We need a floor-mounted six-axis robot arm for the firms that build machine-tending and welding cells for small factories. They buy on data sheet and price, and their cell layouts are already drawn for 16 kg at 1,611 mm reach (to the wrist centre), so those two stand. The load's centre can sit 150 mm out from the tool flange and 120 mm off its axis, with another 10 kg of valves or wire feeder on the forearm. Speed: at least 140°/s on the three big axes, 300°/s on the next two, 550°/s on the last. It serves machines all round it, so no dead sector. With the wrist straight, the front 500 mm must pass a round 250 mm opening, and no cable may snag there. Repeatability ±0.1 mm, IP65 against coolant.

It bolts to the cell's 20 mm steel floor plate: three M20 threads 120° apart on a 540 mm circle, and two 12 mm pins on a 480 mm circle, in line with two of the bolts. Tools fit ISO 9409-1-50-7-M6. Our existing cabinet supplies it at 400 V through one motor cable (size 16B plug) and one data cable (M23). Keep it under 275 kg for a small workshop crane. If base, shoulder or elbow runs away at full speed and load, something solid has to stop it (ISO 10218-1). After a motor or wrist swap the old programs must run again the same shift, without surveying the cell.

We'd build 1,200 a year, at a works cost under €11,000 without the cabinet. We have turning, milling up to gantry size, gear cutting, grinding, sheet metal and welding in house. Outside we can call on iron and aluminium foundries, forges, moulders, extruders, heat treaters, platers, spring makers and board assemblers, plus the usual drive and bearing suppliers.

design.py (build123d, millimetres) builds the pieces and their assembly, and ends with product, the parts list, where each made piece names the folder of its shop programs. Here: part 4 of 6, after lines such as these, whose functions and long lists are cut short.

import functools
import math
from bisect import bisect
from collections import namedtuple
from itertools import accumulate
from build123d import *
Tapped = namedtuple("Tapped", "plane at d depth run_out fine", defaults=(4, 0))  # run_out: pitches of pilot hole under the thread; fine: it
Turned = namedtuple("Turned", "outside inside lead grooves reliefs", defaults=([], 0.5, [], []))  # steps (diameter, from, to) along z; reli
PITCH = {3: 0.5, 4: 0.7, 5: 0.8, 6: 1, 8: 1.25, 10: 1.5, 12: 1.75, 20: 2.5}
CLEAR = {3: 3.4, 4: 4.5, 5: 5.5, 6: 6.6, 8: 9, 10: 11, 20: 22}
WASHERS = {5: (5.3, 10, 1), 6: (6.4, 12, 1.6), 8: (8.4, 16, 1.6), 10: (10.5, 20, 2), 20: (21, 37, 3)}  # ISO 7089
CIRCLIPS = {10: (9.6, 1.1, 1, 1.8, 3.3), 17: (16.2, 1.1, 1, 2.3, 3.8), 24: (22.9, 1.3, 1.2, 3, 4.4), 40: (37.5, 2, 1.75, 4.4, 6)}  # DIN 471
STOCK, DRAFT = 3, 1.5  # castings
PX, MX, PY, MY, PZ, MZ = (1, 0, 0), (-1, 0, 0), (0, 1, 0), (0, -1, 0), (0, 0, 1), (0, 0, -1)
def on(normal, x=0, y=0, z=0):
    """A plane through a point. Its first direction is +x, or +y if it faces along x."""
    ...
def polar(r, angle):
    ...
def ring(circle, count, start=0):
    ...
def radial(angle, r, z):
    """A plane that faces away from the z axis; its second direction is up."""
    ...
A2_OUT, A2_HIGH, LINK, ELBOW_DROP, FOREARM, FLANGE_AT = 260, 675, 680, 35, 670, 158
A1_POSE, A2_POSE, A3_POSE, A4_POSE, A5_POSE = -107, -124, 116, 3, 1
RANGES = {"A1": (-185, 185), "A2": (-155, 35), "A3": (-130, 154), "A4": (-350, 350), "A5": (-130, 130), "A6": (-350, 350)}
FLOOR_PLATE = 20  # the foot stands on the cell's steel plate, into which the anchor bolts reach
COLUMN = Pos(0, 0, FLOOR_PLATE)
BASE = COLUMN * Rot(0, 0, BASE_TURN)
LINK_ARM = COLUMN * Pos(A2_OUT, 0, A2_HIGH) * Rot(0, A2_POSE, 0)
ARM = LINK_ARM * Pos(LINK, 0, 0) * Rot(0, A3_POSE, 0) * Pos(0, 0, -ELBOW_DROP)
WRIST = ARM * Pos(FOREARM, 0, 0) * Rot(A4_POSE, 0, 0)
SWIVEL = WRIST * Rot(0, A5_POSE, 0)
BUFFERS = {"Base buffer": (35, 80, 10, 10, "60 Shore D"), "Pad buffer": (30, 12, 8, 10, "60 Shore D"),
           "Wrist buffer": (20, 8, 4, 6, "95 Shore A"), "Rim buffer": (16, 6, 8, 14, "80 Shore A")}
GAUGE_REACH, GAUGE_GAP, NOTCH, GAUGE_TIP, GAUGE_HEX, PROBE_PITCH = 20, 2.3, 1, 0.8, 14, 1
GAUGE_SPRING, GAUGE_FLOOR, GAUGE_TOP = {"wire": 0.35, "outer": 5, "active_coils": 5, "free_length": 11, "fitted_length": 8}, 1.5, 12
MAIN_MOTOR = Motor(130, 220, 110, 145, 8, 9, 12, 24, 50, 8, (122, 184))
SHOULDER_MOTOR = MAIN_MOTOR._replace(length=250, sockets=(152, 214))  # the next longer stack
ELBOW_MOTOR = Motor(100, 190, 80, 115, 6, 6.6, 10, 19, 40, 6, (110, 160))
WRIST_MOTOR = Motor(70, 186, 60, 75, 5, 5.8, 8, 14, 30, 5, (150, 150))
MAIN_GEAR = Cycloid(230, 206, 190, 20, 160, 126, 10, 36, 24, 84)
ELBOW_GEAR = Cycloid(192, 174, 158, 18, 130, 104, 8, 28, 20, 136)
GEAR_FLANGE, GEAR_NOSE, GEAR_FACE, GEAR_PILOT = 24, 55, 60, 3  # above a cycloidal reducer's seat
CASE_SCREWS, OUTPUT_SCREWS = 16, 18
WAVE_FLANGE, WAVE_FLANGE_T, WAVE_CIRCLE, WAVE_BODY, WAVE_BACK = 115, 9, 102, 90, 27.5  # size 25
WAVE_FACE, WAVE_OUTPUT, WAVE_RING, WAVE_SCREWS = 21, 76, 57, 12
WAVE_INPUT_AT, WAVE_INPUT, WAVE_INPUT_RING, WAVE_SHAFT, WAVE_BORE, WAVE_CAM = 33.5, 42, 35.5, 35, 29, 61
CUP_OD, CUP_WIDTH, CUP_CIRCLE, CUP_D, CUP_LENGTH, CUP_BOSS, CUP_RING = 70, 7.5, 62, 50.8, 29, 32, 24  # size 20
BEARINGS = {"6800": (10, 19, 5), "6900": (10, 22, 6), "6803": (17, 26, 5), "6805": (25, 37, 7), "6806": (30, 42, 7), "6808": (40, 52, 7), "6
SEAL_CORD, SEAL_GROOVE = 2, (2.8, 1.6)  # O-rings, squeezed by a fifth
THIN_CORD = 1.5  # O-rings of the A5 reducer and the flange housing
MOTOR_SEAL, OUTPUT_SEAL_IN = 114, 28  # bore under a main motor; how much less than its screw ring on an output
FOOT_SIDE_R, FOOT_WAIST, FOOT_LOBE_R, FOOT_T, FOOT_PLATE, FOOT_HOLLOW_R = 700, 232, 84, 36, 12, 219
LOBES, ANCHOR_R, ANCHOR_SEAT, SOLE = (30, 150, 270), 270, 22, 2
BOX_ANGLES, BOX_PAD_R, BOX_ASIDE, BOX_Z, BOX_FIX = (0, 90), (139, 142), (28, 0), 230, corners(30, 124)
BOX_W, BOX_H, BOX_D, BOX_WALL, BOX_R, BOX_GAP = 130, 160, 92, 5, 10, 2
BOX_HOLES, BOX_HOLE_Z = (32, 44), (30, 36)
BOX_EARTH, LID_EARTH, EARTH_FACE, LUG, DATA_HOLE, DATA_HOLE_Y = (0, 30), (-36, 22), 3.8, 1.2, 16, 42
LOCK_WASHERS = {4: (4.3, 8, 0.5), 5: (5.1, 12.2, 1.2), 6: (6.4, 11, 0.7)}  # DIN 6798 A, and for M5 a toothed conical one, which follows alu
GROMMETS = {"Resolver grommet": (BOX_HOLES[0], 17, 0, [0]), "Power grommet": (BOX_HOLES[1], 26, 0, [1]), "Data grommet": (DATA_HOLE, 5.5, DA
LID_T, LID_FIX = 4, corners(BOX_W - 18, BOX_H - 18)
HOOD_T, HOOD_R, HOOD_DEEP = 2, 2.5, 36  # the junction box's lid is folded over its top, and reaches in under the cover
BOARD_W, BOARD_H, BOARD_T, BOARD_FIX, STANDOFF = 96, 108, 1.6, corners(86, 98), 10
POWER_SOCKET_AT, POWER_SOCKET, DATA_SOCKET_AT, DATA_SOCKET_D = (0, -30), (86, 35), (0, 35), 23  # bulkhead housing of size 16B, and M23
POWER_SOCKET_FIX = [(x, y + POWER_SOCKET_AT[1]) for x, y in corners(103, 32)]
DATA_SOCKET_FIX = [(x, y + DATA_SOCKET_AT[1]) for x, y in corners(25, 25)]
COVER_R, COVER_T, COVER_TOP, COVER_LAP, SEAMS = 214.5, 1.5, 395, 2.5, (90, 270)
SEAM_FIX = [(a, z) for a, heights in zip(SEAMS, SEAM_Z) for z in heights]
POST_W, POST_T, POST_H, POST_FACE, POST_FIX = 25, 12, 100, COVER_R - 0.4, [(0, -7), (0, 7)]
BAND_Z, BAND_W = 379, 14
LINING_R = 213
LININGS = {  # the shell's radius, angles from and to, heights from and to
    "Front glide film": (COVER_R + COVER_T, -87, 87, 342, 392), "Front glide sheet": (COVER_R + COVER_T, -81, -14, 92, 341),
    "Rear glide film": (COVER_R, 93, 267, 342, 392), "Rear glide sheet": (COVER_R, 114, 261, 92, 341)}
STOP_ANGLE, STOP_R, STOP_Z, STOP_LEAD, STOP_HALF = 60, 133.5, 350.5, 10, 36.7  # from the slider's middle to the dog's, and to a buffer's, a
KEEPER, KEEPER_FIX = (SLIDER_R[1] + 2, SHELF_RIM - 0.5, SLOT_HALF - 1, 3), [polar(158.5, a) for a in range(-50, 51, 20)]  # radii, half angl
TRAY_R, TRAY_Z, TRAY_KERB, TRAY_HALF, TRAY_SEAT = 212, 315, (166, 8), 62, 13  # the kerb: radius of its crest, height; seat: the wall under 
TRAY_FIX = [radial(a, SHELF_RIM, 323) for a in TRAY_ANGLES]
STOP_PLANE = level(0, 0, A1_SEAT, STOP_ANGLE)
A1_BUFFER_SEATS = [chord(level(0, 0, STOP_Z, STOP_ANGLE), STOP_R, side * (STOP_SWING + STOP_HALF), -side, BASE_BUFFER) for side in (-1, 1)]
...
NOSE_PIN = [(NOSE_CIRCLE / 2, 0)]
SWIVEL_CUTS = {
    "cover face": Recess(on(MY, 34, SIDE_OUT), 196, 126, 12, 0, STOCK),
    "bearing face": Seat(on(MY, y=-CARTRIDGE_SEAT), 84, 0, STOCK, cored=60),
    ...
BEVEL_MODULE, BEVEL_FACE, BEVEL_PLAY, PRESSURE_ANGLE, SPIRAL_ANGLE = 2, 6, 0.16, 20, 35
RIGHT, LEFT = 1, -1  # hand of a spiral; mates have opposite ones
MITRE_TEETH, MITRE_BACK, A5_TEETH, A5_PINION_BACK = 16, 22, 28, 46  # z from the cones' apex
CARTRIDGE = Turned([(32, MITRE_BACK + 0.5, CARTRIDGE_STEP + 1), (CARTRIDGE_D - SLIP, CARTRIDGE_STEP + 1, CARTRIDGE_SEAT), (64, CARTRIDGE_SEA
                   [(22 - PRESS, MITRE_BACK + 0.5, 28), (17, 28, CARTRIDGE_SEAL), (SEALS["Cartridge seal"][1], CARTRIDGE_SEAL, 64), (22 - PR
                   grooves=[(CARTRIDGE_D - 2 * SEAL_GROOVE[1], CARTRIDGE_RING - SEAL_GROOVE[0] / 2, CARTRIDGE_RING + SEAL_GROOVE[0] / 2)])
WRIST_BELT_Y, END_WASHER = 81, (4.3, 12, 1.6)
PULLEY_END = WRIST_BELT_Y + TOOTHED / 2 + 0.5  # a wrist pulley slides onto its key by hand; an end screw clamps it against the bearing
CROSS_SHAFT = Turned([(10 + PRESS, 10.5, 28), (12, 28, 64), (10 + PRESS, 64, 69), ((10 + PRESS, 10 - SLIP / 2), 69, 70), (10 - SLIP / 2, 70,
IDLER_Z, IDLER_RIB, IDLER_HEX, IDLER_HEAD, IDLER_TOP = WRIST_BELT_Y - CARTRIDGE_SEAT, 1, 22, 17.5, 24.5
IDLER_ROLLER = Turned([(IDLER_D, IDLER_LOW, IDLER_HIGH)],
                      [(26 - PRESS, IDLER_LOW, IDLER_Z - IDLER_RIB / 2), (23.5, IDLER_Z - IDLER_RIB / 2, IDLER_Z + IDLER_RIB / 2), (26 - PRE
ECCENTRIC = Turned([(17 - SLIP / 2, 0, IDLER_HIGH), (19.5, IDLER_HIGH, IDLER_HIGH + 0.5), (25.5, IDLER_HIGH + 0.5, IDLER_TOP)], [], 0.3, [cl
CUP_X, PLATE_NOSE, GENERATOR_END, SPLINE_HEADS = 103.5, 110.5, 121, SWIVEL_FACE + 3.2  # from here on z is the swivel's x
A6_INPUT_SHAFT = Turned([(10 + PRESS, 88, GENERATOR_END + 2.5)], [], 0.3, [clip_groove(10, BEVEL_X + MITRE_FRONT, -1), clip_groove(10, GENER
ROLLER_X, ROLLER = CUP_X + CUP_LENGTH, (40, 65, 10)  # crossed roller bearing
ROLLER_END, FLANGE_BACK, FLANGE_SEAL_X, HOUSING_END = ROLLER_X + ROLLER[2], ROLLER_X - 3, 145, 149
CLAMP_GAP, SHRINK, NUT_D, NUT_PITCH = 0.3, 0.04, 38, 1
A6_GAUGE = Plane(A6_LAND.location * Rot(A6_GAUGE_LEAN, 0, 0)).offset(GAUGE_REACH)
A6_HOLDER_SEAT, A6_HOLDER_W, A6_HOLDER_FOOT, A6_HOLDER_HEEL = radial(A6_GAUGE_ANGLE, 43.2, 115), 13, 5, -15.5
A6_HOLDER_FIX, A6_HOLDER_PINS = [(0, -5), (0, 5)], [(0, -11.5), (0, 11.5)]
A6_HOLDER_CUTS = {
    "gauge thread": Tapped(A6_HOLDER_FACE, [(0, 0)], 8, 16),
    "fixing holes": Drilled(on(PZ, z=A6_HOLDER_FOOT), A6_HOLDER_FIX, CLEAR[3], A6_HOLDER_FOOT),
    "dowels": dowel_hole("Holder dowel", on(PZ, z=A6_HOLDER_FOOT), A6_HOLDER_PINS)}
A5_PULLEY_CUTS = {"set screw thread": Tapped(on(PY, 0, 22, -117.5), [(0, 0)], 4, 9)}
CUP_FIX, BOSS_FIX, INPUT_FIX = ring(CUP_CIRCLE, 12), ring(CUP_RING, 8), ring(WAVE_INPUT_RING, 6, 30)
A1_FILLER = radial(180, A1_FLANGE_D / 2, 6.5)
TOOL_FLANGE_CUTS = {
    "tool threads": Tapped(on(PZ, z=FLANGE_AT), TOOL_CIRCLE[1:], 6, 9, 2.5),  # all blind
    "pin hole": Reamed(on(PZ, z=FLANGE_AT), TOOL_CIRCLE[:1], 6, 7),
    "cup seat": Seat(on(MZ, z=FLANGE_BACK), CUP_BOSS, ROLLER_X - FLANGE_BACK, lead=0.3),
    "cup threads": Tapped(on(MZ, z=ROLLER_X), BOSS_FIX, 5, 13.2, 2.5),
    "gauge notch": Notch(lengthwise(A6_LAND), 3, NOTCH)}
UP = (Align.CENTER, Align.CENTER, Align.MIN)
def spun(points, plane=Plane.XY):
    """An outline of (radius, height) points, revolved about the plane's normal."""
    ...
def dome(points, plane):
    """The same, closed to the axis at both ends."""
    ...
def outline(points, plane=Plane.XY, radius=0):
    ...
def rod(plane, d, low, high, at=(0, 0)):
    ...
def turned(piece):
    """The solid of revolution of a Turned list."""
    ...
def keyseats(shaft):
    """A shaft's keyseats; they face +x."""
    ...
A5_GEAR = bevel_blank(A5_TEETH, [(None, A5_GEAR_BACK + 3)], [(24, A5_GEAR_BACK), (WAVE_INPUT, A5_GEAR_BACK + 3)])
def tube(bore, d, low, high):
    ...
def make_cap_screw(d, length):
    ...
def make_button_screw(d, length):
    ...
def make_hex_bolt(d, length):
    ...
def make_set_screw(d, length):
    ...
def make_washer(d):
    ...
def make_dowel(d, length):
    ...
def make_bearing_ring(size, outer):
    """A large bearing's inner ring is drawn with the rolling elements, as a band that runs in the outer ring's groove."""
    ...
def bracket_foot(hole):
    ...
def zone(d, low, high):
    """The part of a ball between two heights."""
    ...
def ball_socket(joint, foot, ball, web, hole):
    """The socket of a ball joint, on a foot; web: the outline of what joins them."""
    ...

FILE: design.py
def make_shoulder_socket():
    with BuildPart() as part:
        add(ball_socket(SHOULDER_JOINT, LINK_FEET[0], SHOULDER_BALL, [(8, 10), (8, 22), (-52, 37), (-64, 20), (-36, 10)], 8))
        split(bisect_by=Plane.XY.offset(SOCKET_FLAT_Y - HOLDER_Y), keep=Keep.BOTTOM)
    return part.part


def make_shoulder_ball():
    """Its ribbed neck grips the conduit; the ribs are undrawn"""
    (collar, width), (start, end) = BALL_COLLAR, BALL_GRIP
    with BuildPart() as part:
        add(zone(SHOULDER_JOINT.ball, -SHOULDER_JOINT.back, end - width))
        Cylinder(BALL_NECK_D / 2, end, align=UP)
        add(rod(Plane.XY, collar, end - width, end))
        fillet(part.edges().group_by(Axis.Z)[-1], 2)
        add(dome([(BALL_THROAT / 2, -SHOULDER_JOINT.back), (CONDUIT_D / 2 + 4, start - 2), (CONDUIT_D / 2, start), (CONDUIT_D / 2, end)], Plane.XY), mode=Mode.SUBTRACT)
    return part.part


def make_elbow_socket():
    place, half = LINK_FEET[1].location.inverse() * GLIDE_RING.location, GLIDE_W / 2
    with BuildPart() as bore:
        with BuildSketch(Plane.XZ):
            with BuildLine():
                flare = ThreePointArc((GLIDE_MOUTH / 2, -half), (GLIDE_BORE / 2, 0), (GLIDE_MOUTH / 2, half))
                Polyline(flare @ 1, (0, half), (0, -half), flare @ 0)
            make_face()
        revolve(axis=Axis.Z)
    with BuildPart() as part:
        add(bracket_foot(8))
        extrude(outline([(-8, 10), (16, 10), (62, 26), (79, 44), (68, 50), (-8, 24)], Plane.XZ), BRACKET_W / 2, both=True)
        add(place * turned(Turned([(GLIDE_D, -half, half)], lead=1.5)))
        split(bisect_by=Plane.XY.offset(GLIDE_FLAT_Y - HOLDER_Y), keep=Keep.BOTTOM)
        add(place * bore.part, mode=Mode.SUBTRACT)
    return part.part


def make_arm_socket():
    return ball_socket(ARM_JOINT, ARM_CLAMP, ARM_BALL, [(-8, 0), (-8, 12), (-34, 12), (-46, 22), (-56, 16), (-44, 2), (-20, 0)], CLEAR[6])


def make_conduit_ball():
    with BuildPart() as part:
        add(zone(ARM_JOINT.ball, -ARM_JOINT.back - 3, ARM_JOINT.front + 3))
        Hole(CONDUIT_D / 2)
    return part.part


def make_wear_ring():
    """Its ribs lie in the conduit's grooves; they are undrawn"""
    with BuildPart() as part:
        Cylinder(WEAR_RING_D / 2, WEAR_RING_W)
        fillet(part.edges().filter_by(GeomType.CIRCLE), 12)
        Hole(CONDUIT_D / 2)
    return part.part


def make_grommet(hole, bundle, wall=BOX_WALL):
    """Its groove takes the wall, which squeezes it; z = 0 is the wall's outside."""
    r, bore = hole / 2, bundle / 2
    root, lip = 1.05 * r, 1.125 * r
    return spun([(bore, 4), (r, 3), (lip, 0), (root, 0), (root, -wall), (lip, -wall), (r, -wall - 3), (bore, -wall - 4)])


def make_cover_band():
    r = COVER_R + 2 * COVER_T
    lock = radial(SEAMS[1] + 6, r + 4, BAND_Z)
    with BuildPart() as part:
        add(tube(2 * r, 2 * r + 1.4, BAND_Z - BAND_W / 2, BAND_Z + BAND_W / 2))
        add(rod(Plane(lock.origin, z_dir=lock.x_dir), 7.6, -24, 24))
    return part.part


def make_power_socket():
    with BuildPart() as part:
        with BuildSketch():
            with Locations(POWER_SOCKET_AT):
                RectangleRounded(113, 43, 4)
            with Locations(*POWER_SOCKET_FIX):
                Circle(CLEAR[4] / 2, mode=Mode.SUBTRACT)
        extrude(amount=4)
        for grown, low, high, mode in ((-1, -12, 28, Mode.ADD), (-8, 14, 28, Mode.SUBTRACT)):
            with BuildSketch(on(PZ, *POWER_SOCKET_AT, low)):
                RectangleRounded(POWER_SOCKET[0] + grown, POWER_SOCKET[1] + grown, 4)
            extrude(amount=high - low, mode=mode)
        with BuildSketch(on(PZ, *POWER_SOCKET_AT, 16)):  # locking lever, swung open
            for length, width, mode in ((POWER_SOCKET[0] + 4, 42, Mode.ADD), (POWER_SOCKET[0] - 2, 34, Mode.SUBTRACT)):
                Rectangle(length, width, align=(Align.CENTER, Align.MAX), mode=mode)
        extrude(amount=8)
    return part.part


def make_data_socket():
    with BuildPart() as part:
        with BuildSketch():
            with Locations(DATA_SOCKET_AT):
                RectangleRounded(34, 34, 4)
            with Locations(*DATA_SOCKET_FIX):
                Circle(CLEAR[4] / 2, mode=Mode.SUBTRACT)
        extrude(amount=4)
        add(rod(Plane.XY, DATA_SOCKET_D - 1, -10, 24, DATA_SOCKET_AT))
        add(rod(Plane.XY, DATA_SOCKET_D - 5, 12, 24, DATA_SOCKET_AT), mode=Mode.SUBTRACT)
    return part.part


# ================================================================ where things stand
def at(plane, x=0, y=0, z=0):
    return plane.location * Pos(x, y, z)


TUBES = ARM * on(PX).location  # z along A4
HUB_AT = WRIST * Pos(-FOREARM, 0, 0) * on(PX).location
NOSE = SWIVEL * on(PX).location  # z along A6
FLIP = Rot(180, 0, 0)
GEARS = {"A1": (MAIN_GEAR, BASE * at(A1_PLANE)), "A2": (MAIN_GEAR, COLUMN * at(A2_PLANE)), "A3": (ELBOW_GEAR, ARM * at(A3_PLANE) * Rot(0, 0, 180 / CASE_SCREWS))}
OUTPUTS = {"A1": COLUMN * at(A1_PLANE), "A2": LINK_ARM * at(on(MY, y=SEAT_Y)), "A3": LINK_ARM * at(on(MY, LINK, SEAT_Y))}
MOTORS = {"A1": (MAIN_MOTOR, COLUMN * Pos(0, 0, A1_MOTOR_Z) * Rot(0, 0, 180)), "A2": (SHOULDER_MOTOR, COLUMN * at(A2_MOTOR_PLANE) * Rot(0, 0, 180)),
          "A3": (ELBOW_MOTOR, ARM * at(A3_MOTOR_PLANE) * Rot(0, 0, 180)), **{a: (WRIST_MOTOR, ARM * at(p)) for a, p in WRIST_MOTOR_PLANES.items()}}
BOXES = [BASE * at(p) * Rot(0, 0, 180 * k) for k, p in enumerate(BOX_PLANES)]
LIDS = [box * Pos(0, 0, BOX_D) for box in BOXES]
A4_WAVE, A5_WAVE = TUBES * Pos(0, 0, A4_SEAT), WRIST * at(on(PY, y=A5_SEAT))
A5_GEAR_AT = WRIST * at(on(PY)) * Rot(0, 0, 180 / A5_TEETH)
CHEEK_AT = SWIVEL * at(on(PY, y=A5_FACE))
CARTRIDGES = [WRIST * at(on(MY)), SWIVEL * at(on(MY, BEVEL_X))]
CROSS_SHAFTS = [place * Rot(0, 0, 180 / MITRE_TEETH) for place in CARTRIDGES]
PINIONS_AT = HUB_AT * Pos(0, 0, FOREARM) * FLIP
SOCKETS = [*(LINK_ARM * at(foot) for foot in LINK_FEET), ARM * at(ARM_CLAMP)]
BALLS = [LINK_ARM * at(SHOULDER_BALL), ARM * at(ARM_BALL)]
GLIDE = LINK_ARM * at(GLIDE_RING)

FOLD_HOLDERS = [BASE * at(FOLD_FOOT), COLUMN * at(FOLD_TOP)]
BRANCH_HOLDER = ARM * at(on(PY, BRANCH_AT[0], BELT_LID_Y + BELT_LID_T, BRANCH_AT[1]))
CLAMPS = [COLUMN * at(plane) for plane in (CLAMP_PLANE, FAR_CLAMP_PLANE)]
RIM_BLOCK = COLUMN * at(BLOCK_PLANE)
GLAND = RIM_BLOCK * Pos(*GLAND_AT, BLOCK[2])
ELBOWS = [COLUMN * at(plane) for plane in ELBOW_PLANES]
GROMMET_PLACES = {name: [BOXES[k] * Pos(BOX_W / 2 - (BOX_D + 2 - BOX_HOLE_Z[k]) * math.tan(math.radians(DRAFT)), y, BOX_HOLE_Z[k]) * Rot(0, 90 + DRAFT, 0) for k in boxes]
                  for name, (_, _, y, boxes) in GROMMETS.items()}
ANCHORS = [BASE * Pos(*polar(ANCHOR_R, a), ANCHOR_SEAT) for a in LOBES]
SEAM_SCREWS = [BASE * at(radial(a, COVER_R + 2 * COVER_T, z)) for a, z in SEAM_FIX]
TRAY = BASE * Rot(0, 0, STOP_ANGLE)
TRAY_WASHERS = [TRAY * at(p, z=TRAY_SEAT) for p in TRAY_FIX]
GAUGES = [COLUMN * at(A1_GAUGE), COLUMN * at(A2_GAUGE), ARM * at(A3_GAUGE), TUBES * at(A4_GAUGE), SWIVEL * at(A5_GAUGE), NOSE * at(A6_GAUGE)]
GAUGED = {"A1": ("column", "Base-1"), "A2": ("column", "Link arm-1"), "A3": ("forearm", "Link arm-1"), "A4": ("forearm", "Wrist hub-1"),
          "A5": ("swivel", "Wrist body-1"), "A6": ("swivel", "Tool flange-1")}  # what carries each gauge, and what has its notch
POSES = dict(zip(RANGES, (A1_POSE, A2_POSE, A3_POSE, A4_POSE, A5_POSE, 0)))
PLUGS = [BASE * at(A1_DRAIN), COLUMN * at(A2_PLUG), ARM * at(A3_PLUG), COLUMN * at(A2_DRAIN)]
WRIST_PLUGS = [frame * at(p) for frame, planes in ((WRIST, HEAD_PLUGS), (SWIVEL, NOSE_PLUGS)) for p in planes]
BUFFER_PLACES = {name: [frame * at(p) for frame, planes in seats for p in planes] for name, seats in {
    "Base buffer": ((BASE, A1_BUFFER_SEATS), (LINK_ARM, A2_BUFFER_SEATS)), "Pad buffer": ((LINK_ARM, A3_DOG_SEATS), (ARM, A3_RIB_SEATS)),
    "Wrist buffer": ((WRIST, A5_BUFFER_PLANES),), "Rim buffer": ((COLUMN, [RIM_BUFFER.offset(RIM_WASHER[2])]),)}.items()}
MITRES = [PINIONS_AT, *CROSS_SHAFTS, NOSE * Pos(0, 0, BEVEL_X)]  # the two on the cross shafts are left-handed
EARTH_WASHERS = {6: BOXES[1] * Pos(*BOX_EARTH, EARTH_FACE + LUG), 4: LIDS[1] * Pos(*LID_EARTH, -LUG) * FLIP}
CONTACT_WASHERS = [LINK_ARM * at(LINK_EARTH, z=LUG), ARM * at(A3_MOTOR_PLANE, *ARM_EARTH, LUG)]
IDLER = SWIVEL * at(IDLER_STUD, -IDLER_THROW)
CLIP_PLACES = {d: [place * Pos(0, 0, (low + high - thick) / 2) for shaft, place in (
    (OUTER_TUBE, TUBES), (A5_STUB, HUB_AT), (A6_STUB, HUB_AT), (CROSS_SHAFT, CROSS_SHAFTS[0]), (CROSS_SHAFT, CROSS_SHAFTS[1]), (A6_INPUT_SHAFT, NOSE), (ECCENTRIC, IDLER))
    for groove, low, high in shaft.grooves if groove == floor and math.isclose(high - low, width)] for d, (floor, width, thick, _, _) in CIRCLIPS.items()}
BEARING_PLACES = {
    "6808": [TUBES * Pos(0, 0, z) for z in (BULKHEAD_X, OUTER_TUBE.outside[1][2])], "6806": [TUBES * Pos(0, 0, A4_PULLEY_Z)],
    "6805": [TUBES * Pos(0, 0, z) for z in (HUB.inside[3][1], A5_STUB_TRACK[2])], "6812": [CARTRIDGES[0] * Pos(0, 0, CARTRIDGE_SEAT - 10)],
    "6900": [place * Pos(0, 0, z) for place in CARTRIDGES for z in (MITRE_BACK, CARTRIDGE.inside[-1][1])], "6803": [IDLER * Pos(0, 0, z) for _, z, _ in IDLER_ROLLER.inside[::2]],
    "6800": [*(TUBES * Pos(0, 0, A5_STUB.inside[k][1]) for k in (0, -1)), *(NOSE * Pos(0, 0, z) for z in (BEVEL_X + MITRE_BACK, PLATE_NOSE - 5))]}
KEY_PLACES = {size: [place * at(seat.plane, z=-seat.depth) for shaft, place in (
    ("middle_tube", HUB_AT), ("a5_stub", HUB_AT), ("a6_stub", HUB_AT), ("cross_shaft", CROSS_SHAFTS[0]), ("cross_shaft", CROSS_SHAFTS[1]), ("a6_input_shaft", NOSE))
    for (key, _, _), seat in zip(KEYSEATS[shaft], keyseats(shaft).values()) if key == size] for size in KEYS}


def spots(places, points, z=0, flip=False):
    return [place * Pos(*p, z) * (FLIP if flip else Location()) for place in places for p in points]


# Hardened washers bridge the slots in the wrist motors' flanges; their screws are tightened to 6 N m
MOTOR_WASHERS = {a: spots([ARM * at(p)], ring(WRIST_MOTOR.circle, 4, 45), WRIST_MOTOR.flange) for a, p in WRIST_MOTOR_PLANES.items()}
DOWEL_PLACES = {"Drum dowel": spots([TUBES], DRUM_PIN, NOSE_X), "Neck dowel": spots([HUB_AT], NECK_PIN, HUB_END), "Nose dowel": spots([NOSE], NOSE_PIN, SWIVEL_FACE),
                "Holder dowel": spots([NOSE * at(A6_HOLDER_SEAT)], A6_HOLDER_PINS)}
ORANGE, BLACK, GREY, ZINC, DARK = "#ee7416 paint", "#26272a paint", "#cdd0d2 paint", "zinc steel", "blackened steel"
SCREWS = {  # standard, diameter, length, finish, places; class 12.9 at the reducers and 10.9 elsewhere; the earth screws have lock washers, the rest medium threadlocker, which also seals them
    **{f"{a} case screw": ("ISO4762", 8, 40, ORANGE, spots([place], ring(g.circle, CASE_SCREWS), GEAR_FLANGE)) for a, (g, place) in GEARS.items()},
    **{f"{a} output screw": ("ISO4762", g.screw, 30, ORANGE, spots([OUTPUTS[a]], ring(g.ring, OUTPUT_SCREWS), GEAR_FACE + 16 + WASHERS[g.screw][2] * (a != "A1"))) for a, (g, _) in GEARS.items()},
    **{f"{a} motor screw": ("ISO4762", m.screw, {8: 25, 6: 20, 5: 20}[m.screw], ZINC, spots([place], ring(m.circle, 4, 45), m.flange + WASHERS[m.screw][2] * (a in MOTOR_WASHERS))) for a, (m, place) in MOTORS.items()},
    "Motor flange screw": ("ISO4762", 8, 25, DARK, spots([COLUMN], A1_FLANGE_FIX, A1_MOTOR_Z)),
    "Anchor bolt": ("ISO4017", 20, WASHERS[20][2] + ANCHOR_SEAT + FLOOR_PLATE, ZINC, spots(ANCHORS, [(0, 0)], WASHERS[20][2])),
    "Keeper screw": ("ISO7380", 5, 12, ZINC, spots([BASE * at(STOP_PLANE)], KEEPER_FIX, KEEPER[3])),
    "Post screw": ("ISO4762", 6, 25, ZINC, spots([BASE * at(POST_PLANES[0])], POST_FIX, -FOOT_PLATE, True)),
    "Batten screw": ("ISO4762", 4, 25, ZINC, spots([BASE * at(POST_PLANES[1])], POST_FIX, -FOOT_PLATE, True)),
    "Tray screw": ("ISO4762", 5, 20, ZINC, spots(TRAY_WASHERS, [(0, 0)], WASHERS[5][2])),
    "Seam screw": ("ISO7380", 6, 12, ZINC, spots(SEAM_SCREWS, [(0, 0)], 1.6)),
    "Box screw": ("ISO4762", 6, 16, ZINC, spots(BOXES, BOX_FIX, BOX_WALL)),
    "Hood screw": ("ISO7380", 5, 10, ZINC, spots(LIDS[:1], LID_FIX, HOOD_T)),
    "Lid screw": ("ISO7380", 5, 12, DARK, spots(LIDS[1:], LID_FIX, LID_T)),
    "Board screw": ("ISO4762", 3, 6, ZINC, spots(BOXES[:1], BOARD_FIX, BOX_WALL + STANDOFF + BOARD_T)),
    "Socket screw": ("ISO4762", 4, 8, ZINC, spots(LIDS[1:], POWER_SOCKET_FIX + DATA_SOCKET_FIX, LID_T + 4)),
    "Link earth screw": ("ISO4762", 5, 10, ZINC, spots(CONTACT_WASHERS[:1], [(0, 0)], LOCK_WASHERS[5][2])),
    "Box earth screw": ("ISO4762", 6, 16, ZINC, spots([EARTH_WASHERS[6]], [(0, 0)], LOCK_WASHERS[6][2])),
    "Lid earth screw": ("ISO4762", 4, 6, ZINC, spots([EARTH_WASHERS[4]], [(0, 0)], LOCK_WASHERS[4][2])),
    "Arm earth screw": ("ISO4762", 5, 12, ZINC, spots(CONTACT_WASHERS[1:], [(0, 0)], LOCK_WASHERS[5][2])),
    "Block bolt": ("ISO4017", 10, 25, ZINC, spots([RIM_BLOCK], BLOCK_FIX, BLOCK[2] + WASHERS[10][2])),
    "Rib screw": ("ISO7380", 6, 8, ZINC, [COLUMN * at(p) for p in RIB_BOSSES]),
    "Case drain screw": ("ISO4762", 5, 8, ZINC, [ARM * at(CASE_DRAIN)]),
    "Fitting screw": ("ISO4762", 6, 16, ZINC, spots(ELBOWS, ELBOW_FIX, 5) + spots(CLAMPS, CLAMP_FIX, 5)),
    "Arm clamp screw": ("ISO4762", 6, 20, ZINC, spots(SOCKETS[2:], HOLDER_FIX, 12)),
    "Foot holder screw": ("ISO7380", 8, 20, ZINC, spots(FOLD_HOLDERS[:1], HOLDER_FIX, -FOOT_PLATE, True)),
    "Disc holder screw": ("ISO7380", 8, 20, ZINC, spots(FOLD_HOLDERS[1:], HOLDER_FIX, DISC_Z - DISC_TOP, True)),
    "Pad screw": ("ISO7380", 8, 20, ZINC, spots(SOCKETS[:2], HOLDER_FIX, LINK_PAD_Y - HOLDER_Y, True)),
    "Branch holder screw": ("ISO7380", 8, 12, ZINC, spots([BRANCH_HOLDER], HOLDER_FIX, -BELT_LID_T, True)),
    "Belt lid screw": ("ISO4762", 4, 8, ZINC, spots([ARM * at(on(MY, y=BELT_LID_Y + BELT_LID_T))], BELT_LID_FIX, 0, True)),
    "A4 case screw": ("ISO4762", 4, 20, DARK, spots([A4_WAVE], ring(WAVE_CIRCLE, WAVE_SCREWS), WAVE_FLANGE_T)),
    "A5 case screw": ("ISO4762", 4, 20, DARK, spots([A5_WAVE], ring(WAVE_CIRCLE, WAVE_SCREWS), WAVE_FLANGE_T)),
    "A4 input screw": ("ISO4762", 3, 8, DARK, spots([TUBES], INPUT_FIX, A4_INPUT - 4, True)),
    "A5 input screw": ("ISO4762", 3, 10, DARK, spots([A5_GEAR_AT], INPUT_FIX, A5_GEAR.inside[0][2], True)),
    "A4 output screw": ("ISO4762", 4, 20, DARK, spots([HUB_AT], ring(WAVE_RING, WAVE_SCREWS), RING_END)),
    "A5 output screw": ("ISO4762", 4, 16, ORANGE, spots([CHEEK_AT], ring(WAVE_RING, WAVE_SCREWS), 7)),
    "Tie screw": ("ISO4762", 5, 90, ORANGE, spots([TUBES], TIE_FIX, DRUM_HEADS)),
    "Ring screw": ("ISO4762", 5, 16, ORANGE, spots([TUBES], RING_FIX, DRUM_HEADS)),
    "Neck screw": ("ISO4762", 5, 20, ORANGE, spots([HUB_AT], NECK_FIX, FOREARM + NECK_HEADS)),
    "Head cartridge screw": ("ISO4762", 4, 12, DARK, spots(CARTRIDGES[:1], CARTRIDGE_FIX, 70)),
    "Swivel cartridge screw": ("ISO4762", 4, 12, DARK, spots(CARTRIDGES[1:], CARTRIDGE_FIX, 70)),
    "Cheek screw": ("ISO4762", 6, 16, ORANGE, spots([CHEEK_AT * Pos(CHEEK_X, 0)], CHEEK_FIX, 5)),
    "Oval cover screw": ("ISO4762", 4, 35, ORANGE, spots([SWIVEL * at(on(PY, y=SIDE_IN))], COVER_FIX)),
    "Nose screw": ("ISO4762", 4, 30, ORANGE, spots([NOSE], NOSE_FIX, NOSE_HEADS)),
    "Spline screw": ("ISO4762", 3, 16, DARK, spots([NOSE], CUP_FIX, SPLINE_HEADS, True)),
    "Set screw": ("ISO4026", 4, 6, DARK, [TUBES * at(TUBE_FLAT, z=6), HUB_AT * at(A5_PULLEY_CUTS["set screw thread"].plane, z=-1)]),
    "Filler screw": ("ISO4026", 8, 8, DARK, [COLUMN * Pos(0, 0, A1_FLANGE_Z) * at(A1_FILLER)]),  # with thread sealant
    "A4 holder screw": ("ISO4762", 5, 20, ORANGE, spots([GAUGES[3]], A4_HOLDER_FIX)),
    "A6 holder screw": ("ISO4762", 3, 10, ORANGE, spots([NOSE * at(A6_HOLDER_SEAT)], A6_HOLDER_FIX, A6_HOLDER_FOOT)),
    "Idler screw": ("ISO4762", 5, 25, DARK, [SWIVEL * at(IDLER_STUD, z=IDLER_HEAD)]),
    "Pulley screw": ("ISO7380", 4, 8, DARK, spots(CROSS_SHAFTS, [(0, 0)], PULLEY_END + END_WASHER[2])),
    "Cup screw": ("ISO4762", 5, 16, DARK, spots([NOSE], BOSS_FIX, CUP_X + CUP_LENGTH - 4.2, True)),
}


def screws(name):
    standard, d, length, _, places = SCREWS[name]
    screw = {"ISO4762": make_cap_screw, "ISO7380": make_button_screw, "ISO4017": make_hex_bolt, "ISO4026": make_set_screw}[standard](d, length)
    return [place * screw for place in places]


def dowels(name):
    d, length = DOWELS[name]
    return [place * Pos(0, 0, -length / 2) * make_dowel(d, length) for place in DOWEL_PLACES[name]]


def motors(size, piece):
    return [place * piece for m, place in MOTORS.values() if m is size]


def output_washers(a):
    g = GEARS[a][0]
    return [place * make_washer(g.screw) for place in spots([OUTPUTS[a]], ring(g.ring, OUTPUT_SCREWS), GEAR_FACE + 16)]


def rings(size, outer):
    return [place * make_bearing_ring(BEARINGS[size], outer) for place in BEARING_PLACES[size]]


# ================================================================ the product's lists
def point(place, x=0, y=0, z=0):
    return [round(v, 3) for v in (place * Pos(x, y, z)).position]


def way(place, x=0, y=0, z=1):
    return [round(v, 6) for v in (place * Pos(x, y, z)).position - place.position]


def each(*names):
    return [f"{name}-{k + 1}" for name in names for k in range(len(SCREWS[name][4]))]


def some(name, *numbers):
    return [f"{name}-{k}" for k in numbers]


def washers(a):
    return some(f"{a} output washer", *range(1, OUTPUT_SCREWS + 1))


def gauge(*numbers):
    return [f"Gauge {part}-{k}" for k in numbers for part in ("cartridge", "spring", "cap")]


def bearing(size, k):
    return [f"Bearing {size} outer-{k}", f"Bearing {size} inner-{k}"]


MOTOR_PARTS = {"housing": 0.25, "stator": 0.385, "brake": 0.12, "resolver": 0.02, "front bearing": 0.01, "rear bearing": 0.035, "rotor": 0.18}  # shares of the mass
MOTOR_COPIES = {"A1": ("Main", 1), "A2": ("Shoulder", 1), "A3": ("Elbow", 1), "A4": ("Wrist", 1), "A5": ("Wrist", 2), "A6": ("Wrist", 3)}
REDUCER_COPIES = {"A1": ("Main", 1), "A2": ("Main", 2), "A3": ("Elbow", 1)}
MOTOR_NAMES = {
    "Main": ("AC servomotor 130 square, 400 V, 2.8 kW, 8.5 N m, 3200 rpm, 6 A, with 24 V brake, resolver and winding temperature sensor", 12000),
    "Shoulder": ("AC servomotor 130 square, 400 V, 3.7 kW, 11 N m, 3200 rpm, 7.8 A, with 24 V brake, resolver and winding temperature sensor", 14500),
    "Elbow": ("AC servomotor 100 square, 400 V, 1.3 kW, 4 N m, 3200 rpm, 3 A, with 24 V brake, resolver and winding temperature sensor", 6500),
    "Wrist": ("AC servomotor 70 square, 400 V, 0.63 kW, 1 N m, 6000 rpm, 1.6 A, with slotted flange, 24 V brake, resolver and winding temperature sensor", 3000)}
CYCLOID_NAMES = {"Main": (MAIN_GEAR, "cycloidal reducer 230, 121 to 1, 1080 N m, with input pinion", 14000), "Elbow": (ELBOW_GEAR, "cycloidal reducer 192, 121 to 1, 412 N m, with input pinion", 9300)}
WAVE_NAME = "strain wave reducer, size 25 hollow with output pilot, 80 to 1, 63 N m, bore 29, sealed and greased for life"
BALL_JOINT = f"split ball-joint end clamp for a {CONDUIT_D} conduit, on a bracket"
DOME_JOINT = f"split ball-joint clamp with neck for a {CONDUIT_D} conduit, on a bracket"
CUP_NAME = "strain wave reducer, size 20 cup set with 10 mm hub, 50 to 1, 25 N m"


def of(axis, what):
    """A copy that belongs to an axis: of("A2", "motor rotor")."""
    size, k = (MOTOR_COPIES if "motor" in what else REDUCER_COPIES)[axis]
    return f"{size} {what}-{k}"


def motor_washers(a):
    return [f"{a} motor washer-{k + 1}" for k in range(len(MOTOR_WASHERS.get(a, ())))]


def motor_case(*axes):
    return [c for a in axes for c in (*(of(a, f"motor {part}") for part in MOTOR_PARTS if part != "rotor"), *motor_washers(a), *each(f"{a} motor screw"))]


MADE = {
    ("ductile iron", ORANGE): ["Base", "Column"],
    ("aluminium A356", ORANGE): ["Link arm", "Forearm", "Wrist body", "Swivel housing", "Oval cover", "Wrist drum"],  # all but the cover in the T6 temper, from an outside heat treater
    ("aluminium A356", BLACK): ["Junction box", "Power box"],
    ("aluminium 6061-T6", ORANGE): ["Motor flange", "Drum ring", "Wrist hub", "Swivel cheek", "Flange housing", "A4 gauge holder", "A6 gauge holder"],
    ("aluminium 6061-T6", "aluminium"): ["Bevel cartridge", "A4 pulley", "A5 pulley", "A6 sleeve", "A6 bearing plate", "Idler roller"],
    ("aluminium 6063-T6", "aluminium"): ["Seam batten"],
    ("HDPE", "black plastic"): ["Glide tray"],
    ("steel DC01", BLACK): ["Front cover shell", "Rear cover shell"],
    ("mild steel S235", BLACK): ["Socket lid"],
    ("steel DC01", GREY): ["Box lid"],
    ("steel DC01", ORANGE): ["Belt lid"],
    ("mild steel S235", ZINC): ["Cover post", "Rim block", "Stop keeper"],
    ("ductile iron", DARK): ["Trailing stop"],
    ("steel C45", "steel"): ["Outer tube", "Middle tube", "Centre shaft", "A4 coupling", "A5 stub", "A6 stub", "A6 input shaft", "Idler eccentric", "Seal sleeve"],
    ("hardened shaft steel", "steel"): ["Cross shaft"],  # its seal runs on the bar's ground skin
    ("bolt steel 23MnB4", "steel"): ["Gauge pin"],
    ("spring steel", "steel"): ["Gauge spring"],
    ("steel C45", DARK): ["Gauge cartridge"],
    ("alloy steel 42CrMo4", DARK): ["Tool flange", "Clamp disc"],
    ("case-hardening steel 16MnCr5", "steel"): ["Mitre gear", "Left mitre gear", "A5 pinion", "A5 gear"],
    ("FR4", "green plastic"): ["Resolver board"],
}


def threads(points, d, top, length, male=False, fine=0):
    return [{"male": male, "d": d, "pitch": fine or PITCH[d], "from": [x, y, top], "to": [x, y, top - length]} for x, y in points]


def unit(name, material, finish, grams, threads=None, **more):
    return {"bought": name, "material": material, "finish": finish, "grams": round(grams, 1), **({"threads": threads} if threads else {}), **more}

def pieces():
    listed = {name: {"folder": name.lower().replace(" ", "_"), "material": material, "finish": finish} for (material, finish), names in MADE.items() for name in names}
    listed["Gauge cartridge"]["threads"] = threads([(0, 0)], 8, -2.5, 7.5, True) + threads([(0, 0)], 12, GAUGE_TOP, 6, True, PROBE_PITCH)
    for name, male in (("Tool flange", True), ("Clamp disc", False)):
        listed[name]["threads"] = threads([(0, 0)], NUT_D, ROLLER_X, ROLLER_X - FLANGE_BACK, male, NUT_PITCH)
    listed["Tool flange"]["threads"] += threads(BOSS_FIX, 5, ROLLER_X, -TOOL_FLANGE_CUTS["cup threads"].depth)
    for name, cuts in (("Column", COLUMN_CUTS), ("Forearm", FOREARM_CUTS), ("A4 gauge holder", A4_HOLDER_CUTS), ("A6 gauge holder", A6_HOLDER_CUTS), ("Swivel housing", SWIVEL_CUTS)):
        listed[name]["threads"] = [{"male": False, "d": c.d, "pitch": c.fine or PITCH[c.d], "from": point(at(c.plane), *p), "to": point(at(c.plane), *p, -c.depth)} for c in cuts.values() if isinstance(c, Tapped) for p in c.at]
    listed |= {name: {"bought": f"{standard} M{d}x{length}", "finish": finish} for name, (standard, d, length, finish, _) in SCREWS.items()}
    listed["Anchor bolt"]["hosted"] = True
    for size, (name, grams) in MOTOR_NAMES.items():
        listed |= {f"{size} motor {part}": unit(name, "aluminium" if part == "housing" else "steel", {"housing": "#303136 paint", "stator": "copper"}.get(part, "steel"), share * grams) for part, share in MOTOR_PARTS.items()}
    for size, (g, name, grams) in CYCLOID_NAMES.items():
        listed |= {
            f"{size} reducer case": unit(name, "alloy steel", ORANGE, 0.42 * grams),
            f"{size} reducer output": unit(name, "alloy steel", "steel", 0.55 * grams, threads(ring(g.ring, OUTPUT_SCREWS), g.screw, GEAR_FACE, 17)),
            f"{size} reducer pinion": unit(name, "hardened steel", "steel", 0.03 * grams),
            f"{size} case seal": {"bought": f"ORING {g.body - 3}x{SEAL_CORD}", "material": "rubber NBR"},
            f"{size} output seal": {"bought": f"ORING {g.ring - OUTPUT_SEAL_IN}x{SEAL_CORD}", "material": "rubber NBR"}}
    for size, (bore, d, width) in BEARINGS.items():
        sold = {"bought": f"BEARING {size}"} if bore < 30 else unit(f"ball bearing {size}-2RS, {bore} x {d} x {width}", "bearing steel", "steel", 0.0022 * (d * d - bore * bore) * width)
        listed |= {f"Bearing {size} {ring_name}": sold for ring_name in ("outer", "inner")}
    for name, (bore, d, width) in SEALS.items():
        listed[name] = unit(f"rotary shaft seal {bore} x {d} x {width}, type A, FKM", "rubber FKM", "black rubber", 0.0012 * (d * d - bore * bore) * width)
    for name, (d, high, stud, length, hardness) in BUFFERS.items():
        listed[name] = unit(f"polyurethane stop buffer {d} x {high}, {hardness}, on a steel stud M{stud}", "rubber PU", "black rubber", 0.001 * d * d * high + stud, threads([(0, 0)], stud, 0, length, True))
    listed["Rim buffer"]["finish"] = "#e4e2dc plastic"
    return listed | {
        "Wave reducer housing": unit(WAVE_NAME, "alloy steel", ORANGE, 1400),
        "Wave reducer output": unit(WAVE_NAME, "bearing steel", "steel", 420, threads(ring(WAVE_RING, WAVE_SCREWS), 4, WAVE_FACE, 10)),
        "Wave reducer input": unit(WAVE_NAME, "alloy steel", "steel", 200, threads(INPUT_FIX, 3, -WAVE_INPUT_AT, -5.4)),
        "Circular spline": unit(CUP_NAME, "cast iron", "steel", 100),
        "Flexspline": unit(CUP_NAME, "alloy steel", "steel", 50),
        "Wave generator": unit(CUP_NAME, "bearing steel", "steel", 90),
        **{f"Roller bearing {ring_name}": unit("crossed roller bearing 40 x 65 x 10, 10.6 kN", "bearing steel", "steel", 75) for ring_name in ("outer", "inner")},
        "Motor pulley": unit("timing pulley HTD 5M, 30 teeth, 9 mm belt, bore 14, keyway", "aluminium", "aluminium", 65),  # sold with a set screw, undrawn
        "Wrist pulley": unit("timing pulley HTD 5M, 24 teeth, 9 mm belt, bore 10, keyway", "aluminium", "aluminium", 35),
        "Arm belt": unit("timing belt HTD 5M, 9 wide, endless, 350 long, 70 teeth", "rubber", "black rubber", 11, flexible=True),
        "Wrist belt": unit("timing belt HTD 5M, 9 wide, endless, 285 long, 57 teeth", "rubber", "black rubber", 8, flexible=True),
        "Key": unit("parallel key DIN6885 A 4 x 4 x 10, steel C45", "steel C45", "steel", 1.2),
        "Small key": unit("parallel key DIN6885 A 3 x 3 x 8, steel C45", "steel C45", "steel", 0.5),
        **{f"Circlip {d}": unit(f"circlip DIN 471 {d} x {size[2]}", "spring steel", DARK, d * d / 280, flexible=True) for d, size in CIRCLIPS.items()},
        **{name: unit(f"sealing end cap {d} x {width}, steel in NBR", "rubber NBR", "black rubber", d * d / 150) for name, (d, width) in (("Head cap", HEAD_CAP), ("Shaft cap", SHAFT_CAP))},
        **{name: {"bought": f"ORING {bore}x{THIN_CORD}", "material": "rubber NBR"} for name, bore in (("A5 case seal", WAVE_BODY), ("Nose seal", CUP_OD))},
        **{name: {"bought": f"ISO2338 {d}x{length}"} for name, (d, length) in DOWELS.items()},
        "Pulley washer": unit("thick washer DIN 7349 4.3 x 12 x 1.6", "steel", DARK, 1.2),
        "Cartridge ring": {"bought": f"ORING {CARTRIDGE_D - 3}x{SEAL_CORD}", "material": "rubber NBR"},
        **{name: unit("taper screw plug DIN906 M8x1, steel, hexagon socket 4", "steel", ZINC, 2, threads([(0, 0)], 8, 0, 8, True, 1)) for name in ("Wrist plug", "Drain plug")},
        "Mitre shim": unit("shim washer 10 x 13 x 0.2", "spring steel", "steel", 0.1),
        "Pinion shim": unit("shim washer 24 x 28 x 0.2", "spring steel", "steel", 0.3),
        "Wave spring": unit("wave spring washer 47 x 51.5 x 0.5 for a 52 bearing, 4 high when free", "spring steel", DARK, 1.4, flexible=True),
        "Clamp collar": unit("slit clamp collar 20 x 40 x 9 with its M4 screw", "steel", DARK, 62),
        "Gauge clip": {"bought": "DIN6799 2.3"},
        "Gauge cap": unit("protective screw cap M12 x 1", "PA6", "black plastic", 1, threads([(0, 0)], 12, GAUGE_TOP + 0.5, 8.5, fine=PROBE_PITCH)),
        **{f"{a} output washer": {"bought": f"ISO7089 M{GEARS[a][0].screw}", "finish": ORANGE} for a in ("A2", "A3")},  # hardened, 300 HV
        **{f"{a} motor washer": {"bought": f"ISO7089 M{WRIST_MOTOR.screw}", "finish": ZINC} for a in MOTOR_WASHERS},  # hardened, 300 HV
        **{f"{name} earth washer": unit(f"serrated lock washer DIN 6798 A for M{d}", "spring steel", ZINC, d / 20) for name, d in (("Box", 6), ("Lid", 4))},
        "Contact washer": unit("toothed conical spring lock washer NF E 25-511 M for M5", "spring steel", ZINC, 0.9),
        "Motor seal": {"bought": f"ORING {MOTOR_SEAL}x{SEAL_CORD}", "material": "rubber NBR"},
        "Pilot seal": {"bought": f"ORING {A1_FLANGE_PILOT}x{SEAL_CORD}", "material": "rubber NBR"},
        "Cheek dowel": {"bought": "ISO2338 6x20"},
        "Anchor washer": {"bought": "ISO7089 M20"},
        "Seam washer": {"bought": "ISO7089 M6"},
        "Tray washer": {"bought": "ISO7089 M5"},
        "Block washer": {"bought": "ISO7089 M10"},
        "Rim washer": unit("thick washer DIN 7349 8.4 x 21 x 4", "steel", DARK, 9),
        "Hose grommet": unit(f"split ribbed grommet for a {GLAND_HOLE} hole and a {HOSE_D} conduit", "rubber EPDM", "black rubber", 7),
        **{name: unit(f"self-adhesive UHMW-PE glide film, {r - LINING_R:g} thick, cut to size", "UHMW-PE", "black plastic", grams)
           for (name, (r, *_)), grams in zip(LININGS.items(), (92, 178, 46, 193))},
        "Oil plug": unit("screw plug M12 with bonded seal", "steel", ZINC, 13, threads([(0, 0)], 12, 0, 10, True)),
        "Standoff": unit("hexagon standoff M3 x 10, male and female", "brass", "brass", 2, threads([(0, 0)], 3, 0, 5, True) + threads([(0, 0)], 3, STANDOFF, 6)),
        "Conduit elbow": unit(f"split flanged conduit elbow {CONDUIT_D}, 90 degrees", "PA6", "black plastic", 55),
        "Socket elbow": unit(f"split flanged conduit elbow {CONDUIT_D}, 90 degrees, with a ribbed socket", "PA6", "black plastic", 63),
        "Elbow band": unit("open ear clamp 50 x 6 x 0.7 with interlock", "stainless steel", "steel", 6, flexible=True),
        "Hole cap": unit(f"push-in blanking cap for a {CAP_HOLE} hole", "rubber EPDM", "black rubber", 11),
        "Conduit clamp": unit(f"split conduit clamp {CONDUIT_D} with foot", "PA6", "black plastic", 85),
        "Conduit holder": unit("split conduit holder 46.5 with two M8 inserts", "PA6", "black plastic", 55, threads(HOLDER_FIX, 8, 0, -11)),
        "Shoulder socket": unit(DOME_JOINT, "PA6", "black plastic", 70, threads(HOLDER_FIX, 8, 0, -12)),
        "Shoulder ball": unit(DOME_JOINT, "PA6", "black plastic", 110),
        "Elbow socket": unit(f"split glide ring for a {CONDUIT_D} conduit, on a bracket", "PA6", "black plastic", 55, threads(HOLDER_FIX, 8, 0, -12)),
        "Arm socket": unit(BALL_JOINT, "PA6", "black plastic", 50),
        "Conduit ball": unit(BALL_JOINT, "PA6", "black plastic", 40),
        "Wear ring": unit(f"split wear ring {WEAR_RING_D} x {WEAR_RING_W} for a {CONDUIT_D} conduit, 95 Shore A", "rubber PU", "black plastic", 55),
        "Branch holder": unit("split cable holder 21 with two M8 inserts", "PA6", "black plastic", 40, threads(HOLDER_FIX, 8, 0, -11)),
        # Each cable has a bore of its own in a grommet, which seals on its jacket; they are drawn as one
        **{name: unit(f"split sealing grommet for a {hole} hole, IP65, with a bore for each cable of a {bore} bundle", "rubber EPDM", "black rubber", hole * hole / 120) for name, (hole, bore, _, _) in GROMMETS.items()},
        "Cover band": unit("band clamp 435 x 14 with screw lock", "spring steel", BLACK, 120, flexible=True),
        "Power socket": unit("heavy-duty bulkhead socket, size 16B with lever, 40 crimp contacts and leading PE on the shell, 500 V 16 A", "aluminium", "grey paint", 260),
        "Data socket": unit("M23 flange socket, 4 crimp contacts", "brass", "nickel", 55),
    }


def bodies():
    # The conduit balls swivel in their sockets, the wear ring sways with its conduit and the belts run round; each is listed with the link that carries it
    return {
        "base": ["Base-1"],
        "trailing stop": ["Trailing stop-1"],
        "column": ["Column-1", "Main reducer output-1", "Main output seal-1", "Main reducer case-2", "Main case seal-2", "Motor flange-1", "Rim block-1", *some("Block washer", 1, 2, 3),
                   "Hose grommet-1", "Rim washer-1", "Rim buffer-1", *some("Oil plug", 2, 4), *some("Motor seal", 1, 2), "Pilot seal-1", "Filler screw-1",
                   "Conduit elbow-1", "Elbow band-1", "Socket elbow-1", "Wear ring-1", *some("Conduit clamp", 1, 2), "Conduit holder-2", *some("Hole cap", 1, 2), *gauge(1, 2), *motor_case("A1", "A2"),
                   *each("A1 output screw", "A2 case screw", "Motor flange screw", "Block bolt", "Fitting screw", "Disc holder screw", "Rib screw")],
        "link arm": ["Link arm-1", "Main reducer output-2", "Main output seal-2", "Elbow reducer output-1", "Elbow output seal-1", "Shoulder socket-1", "Shoulder ball-1", "Elbow socket-1", "Contact washer-1",
                     *some("Base buffer", 3, 4), *some("Pad buffer", 1, 2), *washers("A2"), *washers("A3"), *each("A2 output screw", "A3 output screw", "Pad screw", "Link earth screw")],
        "forearm": ["Forearm-1", "Elbow reducer case-1", "Elbow case seal-1", "Pinion seal-1", "Belt lid-1", *some("Pad buffer", 3, 4), "Oil plug-3", "Drain plug-1", "Arm socket-1", "Conduit ball-1", "Branch holder-1", "Contact washer-2", *gauge(3, 4),
                    *some("Arm belt", 1, 2), *some("Bearing 6808 outer", 1, 2), "Wave spring-1", "Wrist drum-1", "Drum dowel-1", "A4 gauge holder-1", "Drum ring-1", "Hub seal-1", "Wave reducer housing-1", *motor_case("A3", "A4", "A5", "A6"),
                    *each("A3 case screw", "Arm clamp screw", "Arm earth screw", "Branch holder screw", "Belt lid screw", "Case drain screw", "A4 case screw", "Tie screw", "Ring screw", "A4 holder screw")],
        "wrist": ["Wrist body-1", "Wrist hub-1", "Wave reducer output-1", "Wave reducer housing-2", "Bevel cartridge-1", *some("Wrist buffer", 1, 2), *some("Bearing 6805 outer", 1, 2),
                  "Seal sleeve-1", "Neck seal-1", "Neck dowel-1", "Head cap-1", "A5 case seal-1", "Cartridge seal-1", "Cartridge ring-1", *some("Wrist plug", 1, 2),
                  *some("Bearing 6900 outer", 1, 2), "Bearing 6812 inner-1", *each("A4 output screw", "Neck screw", "A5 case screw", "Head cartridge screw")],
        "swivel": ["Swivel housing-1", "Swivel cheek-1", "Cheek dowel-1", "Oval cover-1", "Wave reducer output-2", "Bevel cartridge-2", "Wrist belt-1", *gauge(5, 6), "A6 gauge holder-1", "Bearing 6812 outer-1",
                   *some("Bearing 6900 outer", 3, 4), *some("Bearing 6800 outer", 3, 4), "A6 bearing plate-1", "Circular spline-1", "A6 sleeve-1", "Flange housing-1", "Roller bearing outer-1",
                   "Idler eccentric-1", "Idler screw-1", *some("Bearing 6803 inner", 1, 2), "Circlip 17-1", "Flange seal-1", "Cartridge seal-2", "Cartridge ring-2", *some("Wrist plug", 3, 4),
                   "Nose seal-1", "Nose dowel-1", *some("Holder dowel", 1, 2),
                   *each("A5 output screw", "Cheek screw", "Swivel cartridge screw", "Oval cover screw", "Nose screw", "Spline screw", "A6 holder screw")],
        "flange": ["Tool flange-1", "Clamp disc-1", "Flexspline-1", "Roller bearing inner-1", *each("Cup screw")],
        **{f"{a} rotor": [of(a, "motor rotor"), of(a, "reducer pinion")] for a in GEARS},
        "A4 rotor": [of("A4", "motor rotor"), "Motor pulley-1"],
        "A4 shaft": ["Outer tube-1", "A4 pulley-1", "Set screw-1", "Circlip 40-1", "A4 coupling-1", "Wave reducer input-1", *some("Bearing 6808 inner", 1, 2), "Bearing 6806 outer-1", *each("A4 input screw")],
        "A5 rotor": [of("A5", "motor rotor"), "Motor pulley-2"],
        "A5 shaft": ["A5 stub-1", "Middle tube-1", "A5 pulley-1", "Set screw-2", "Circlip 24-1", "A5 pinion-1", "Pinion shim-1", "Stub seal-1", *some("Key", 1, 2), *some("Bearing 6805 inner", 1, 2), "Bearing 6806 inner-1", *some("Bearing 6800 outer", 1, 2)],
        "A5 input": ["Wave reducer input-2", "A5 gear-1", "Shaft cap-1", *each("A5 input screw")],
        "A6 shaft": ["A6 stub-1", "Centre shaft-1", "Clamp collar-1", of("A6", "motor rotor"), "Mitre gear-1", "Mitre shim-1", *some("Circlip 10", 1, 2), "Small key-1", *some("Bearing 6800 inner", 1, 2)],
        **{name: [*(f"{piece}-{k}" for piece in ("Cross shaft", "Left mitre gear", "Wrist pulley", "Pulley washer", "Pulley screw")), f"Mitre shim-{k + 1}", f"Circlip 10-{k + 2}",
                  *some("Small key", 2 * k, 2 * k + 1), *some("Bearing 6900 inner", 2 * k - 1, 2 * k)] for k, name in enumerate(("A6 cross shaft", "A6 belt shaft"), 1)},
        "idler": ["Idler roller-1", *some("Bearing 6803 outer", 1, 2)],
        "A6 input": ["A6 input shaft-1", "Mitre gear-2", "Wave generator-1", "Mitre shim-4", *some("Circlip 10", 5, 6), *some("Small key", 6, 7), *some("Bearing 6800 inner", 3, 4)],
        **{f"{a} gauge pin": [f"Gauge pin-{k}", f"Gauge clip-{k}"] for k, a in enumerate(GAUGED, 1)},
    }


def joins():
    # Bearing rings, gears and pulleys have light k5 and N7 fits and are also set with retaining compound; keys carry the torque,
    # shoulders, circlips and set screws the thrust. A reducer's pinion also has a centre screw, undrawn
    # Lids, the oval cover and the dry joint faces of forearm and wrist are closed on liquid gasket, undrawn
    pressed = {
        "Outer tube-1": ["A4 pulley-1", *some("Bearing 6808 inner", 1, 2)],
        "Middle tube-1": ["A5 pulley-1", "Key-1", "Bearing 6806 inner-1"],
        "A4 pulley-1": ["Bearing 6806 outer-1"],
        "A5 stub-1": ["A5 pinion-1", "Key-2", "Stub seal-1", *some("Bearing 6805 inner", 1, 2), *some("Bearing 6800 outer", 1, 2)],
        "A6 stub-1": ["Mitre gear-1", "Small key-1", *some("Bearing 6800 inner", 1, 2)],
        **{f"Cross shaft-{k}": [f"Left mitre gear-{k}", *some("Small key", 2 * k, 2 * k + 1), *some("Bearing 6900 inner", 2 * k - 1, 2 * k)] for k in (1, 2)},
        **{f"Bevel cartridge-{k}": [*some("Bearing 6900 outer", 2 * k - 1, 2 * k), f"Cartridge seal-{k}"] for k in (1, 2)},
        "A6 input shaft-1": ["Mitre gear-2", "Wave generator-1", *some("Small key", 6, 7), *some("Bearing 6800 inner", 3, 4)],
        "A6 bearing plate-1": some("Bearing 6800 outer", 3, 4),
        "Forearm-1": ["Pinion seal-1", "Bearing 6808 outer-1", "Drum dowel-1"],
        "Column-1": some("Hole cap", 1, 2),
        "Drum ring-1": ["Hub seal-1"],
        "Wrist hub-1": ["Bearing 6805 outer-1", "Seal sleeve-1", "Neck dowel-1"],
        "Wave reducer input-2": ["Shaft cap-1"],
        "Wrist body-1": ["Bearing 6805 outer-2", "Bearing 6812 inner-1", "Neck seal-1", "Head cap-1"],
        "Swivel housing-1": ["Bearing 6812 outer-1", "Cheek dowel-1", "Nose dowel-1"],
        "Flange housing-1": ["Flange seal-1", "Roller bearing outer-1", *some("Holder dowel", 1, 2)],
        "Tool flange-1": ["Roller bearing inner-1"],
        "Idler roller-1": some("Bearing 6803 outer", 1, 2),
        of("A6", "motor rotor"): ["Centre shaft-1"],
        **{of(a, "motor rotor"): [of(a, "reducer pinion")] for a in GEARS},
        **{f"Wrist motor rotor-{k}": [f"Motor pulley-{k}"] for k in (1, 2)},
    }
    clamped = {"Front cover shell-1": ["Cover band-1"], "Centre shaft-1": ["Clamp collar-1"], "Conduit elbow-1": ["Elbow band-1"]}
    clipped = {"Outer tube-1": ["Circlip 40-1"], "A5 stub-1": ["Circlip 24-1"], **{f"Gauge pin-{k + 1}": [f"Gauge clip-{k + 1}"] for k in range(len(GAUGES))},
               "A6 stub-1": some("Circlip 10", 1, 2), "Cross shaft-1": ["Circlip 10-3"], "Cross shaft-2": ["Circlip 10-4"], "A6 input shaft-1": some("Circlip 10", 5, 6), "Idler eccentric-1": ["Circlip 17-1"]}
    glued = {f"{side} cover shell-1": [f"{side} glide film-1", f"{side} glide sheet-1"] for side in ("Front", "Rear")}
    return [[copy, seat, how] for listed, how in ((pressed, "press"), (clipped, "snap"), (clamped, "clamp"), (glued, "glue")) for seat, copies in listed.items() for copy in copies]


def hinge(name, fixed, moving, place, axis, limits=None, pose=0, **more):
    return {"name": name, "type": "hinge", "on": fixed, "moves": moving, "at": point(place), "axis": way(place, *axis), **({"range": [v - pose for v in limits]} if limits else {}), **more}


def put(copies, place, side=PZ, travel=60):
    return {"put": [copies] if isinstance(copies, str) else copies, "from": way(place, *side), "travel": travel}


def led(copies, place, *moves):
    return {"put": copies, "path": [way(place, *move) for move in moves]}


def meshed(copies, place, teeth, travel=60):
    """A unit with a left-hand gear is turned as it goes in, so that the teeth slide into mesh along their spiral."""
    lead = 2 * math.pi * (teeth * BEVEL_MODULE / math.sqrt(2) - BEVEL_FACE / 2) / math.tan(math.radians(SPIRAL_ANGLE))
    return put(copies, place, PZ, travel) | {"lead": LEFT * round(lead), "at": point(place)}


def driven(*names):
    """The steps that drive sets of screws, each along its own axis."""
    steps = {}
    for name in names:
        for copy, place in zip(each(name), SCREWS[name][4]):
            steps.setdefault((name, *(round(v, 3) for v in way(place))), put([], place, travel=SCREWS[name][2] + 2))["put"].append(copy)
    return list(steps.values())


def slipped_in(name, frame):
    """The same for screws that are first brought in from the side, toward the frame's x axis."""
    return [{"put": [copy], "path": [way(place, 0, 0, SCREWS[name][2] + 1), way(frame, 0, *(2 * v for v in point(frame.inverse() * place)[1:]))]}
            for copy, place in zip(each(name), SCREWS[name][4])]


def key_in(name, k):
    return put(f"{name}-{k}", KEY_PLACES["4x4x10" if name == "Key" else "3x3x8"][k - 1], travel=40)


def group(name, first, *steps):
    return {"group": name, "steps": [{"put": [first] if isinstance(first, str) else first}, *steps]}


def motor_steps(a, *on_shaft, travel=170, slack=()):
    """slack: steps before its screws are driven."""
    place = MOTORS[a][1]
    return [group(f"{a} motor", [of(a, f"motor {part}") for part in MOTOR_PARTS], *(put(copy, place, MZ) for copy in on_shaft)),
            put(f"@{a} motor", place, travel=travel), *slack, *(put(copy, place, travel=20) for copy in motor_washers(a)), *driven(f"{a} motor screw")]


def buffer_steps(name, *numbers):
    return [put(f"{name}-{k}", BUFFER_PLACES[name][k - 1], PZ, 12) for k in numbers]


def gauge_steps(*numbers):
    return [step for k in numbers for place in [GAUGES[k - 1]] for step in (
        group(f"gauge {k}", f"Gauge cartridge-{k}", put(f"Gauge spring-{k}", place, PZ, 15), put(f"Gauge pin-{k}", place, PZ, 35), put(f"Gauge clip-{k}", place, MX, 10)),
        put(f"@gauge {k}", place, PZ, 25), put(f"Gauge cap-{k}", place, PZ, 15))]


def reducer_steps(a):
    place = GEARS[a][1]
    return [group(f"{a} reducer", [of(a, "reducer case"), of(a, "reducer output")], put(of(a, "case seal"), place, MZ, 20), put(of(a, "output seal"), place, PZ, 10)),
            put(f"@{a} reducer", place), *driven(f"{a} case screw")]
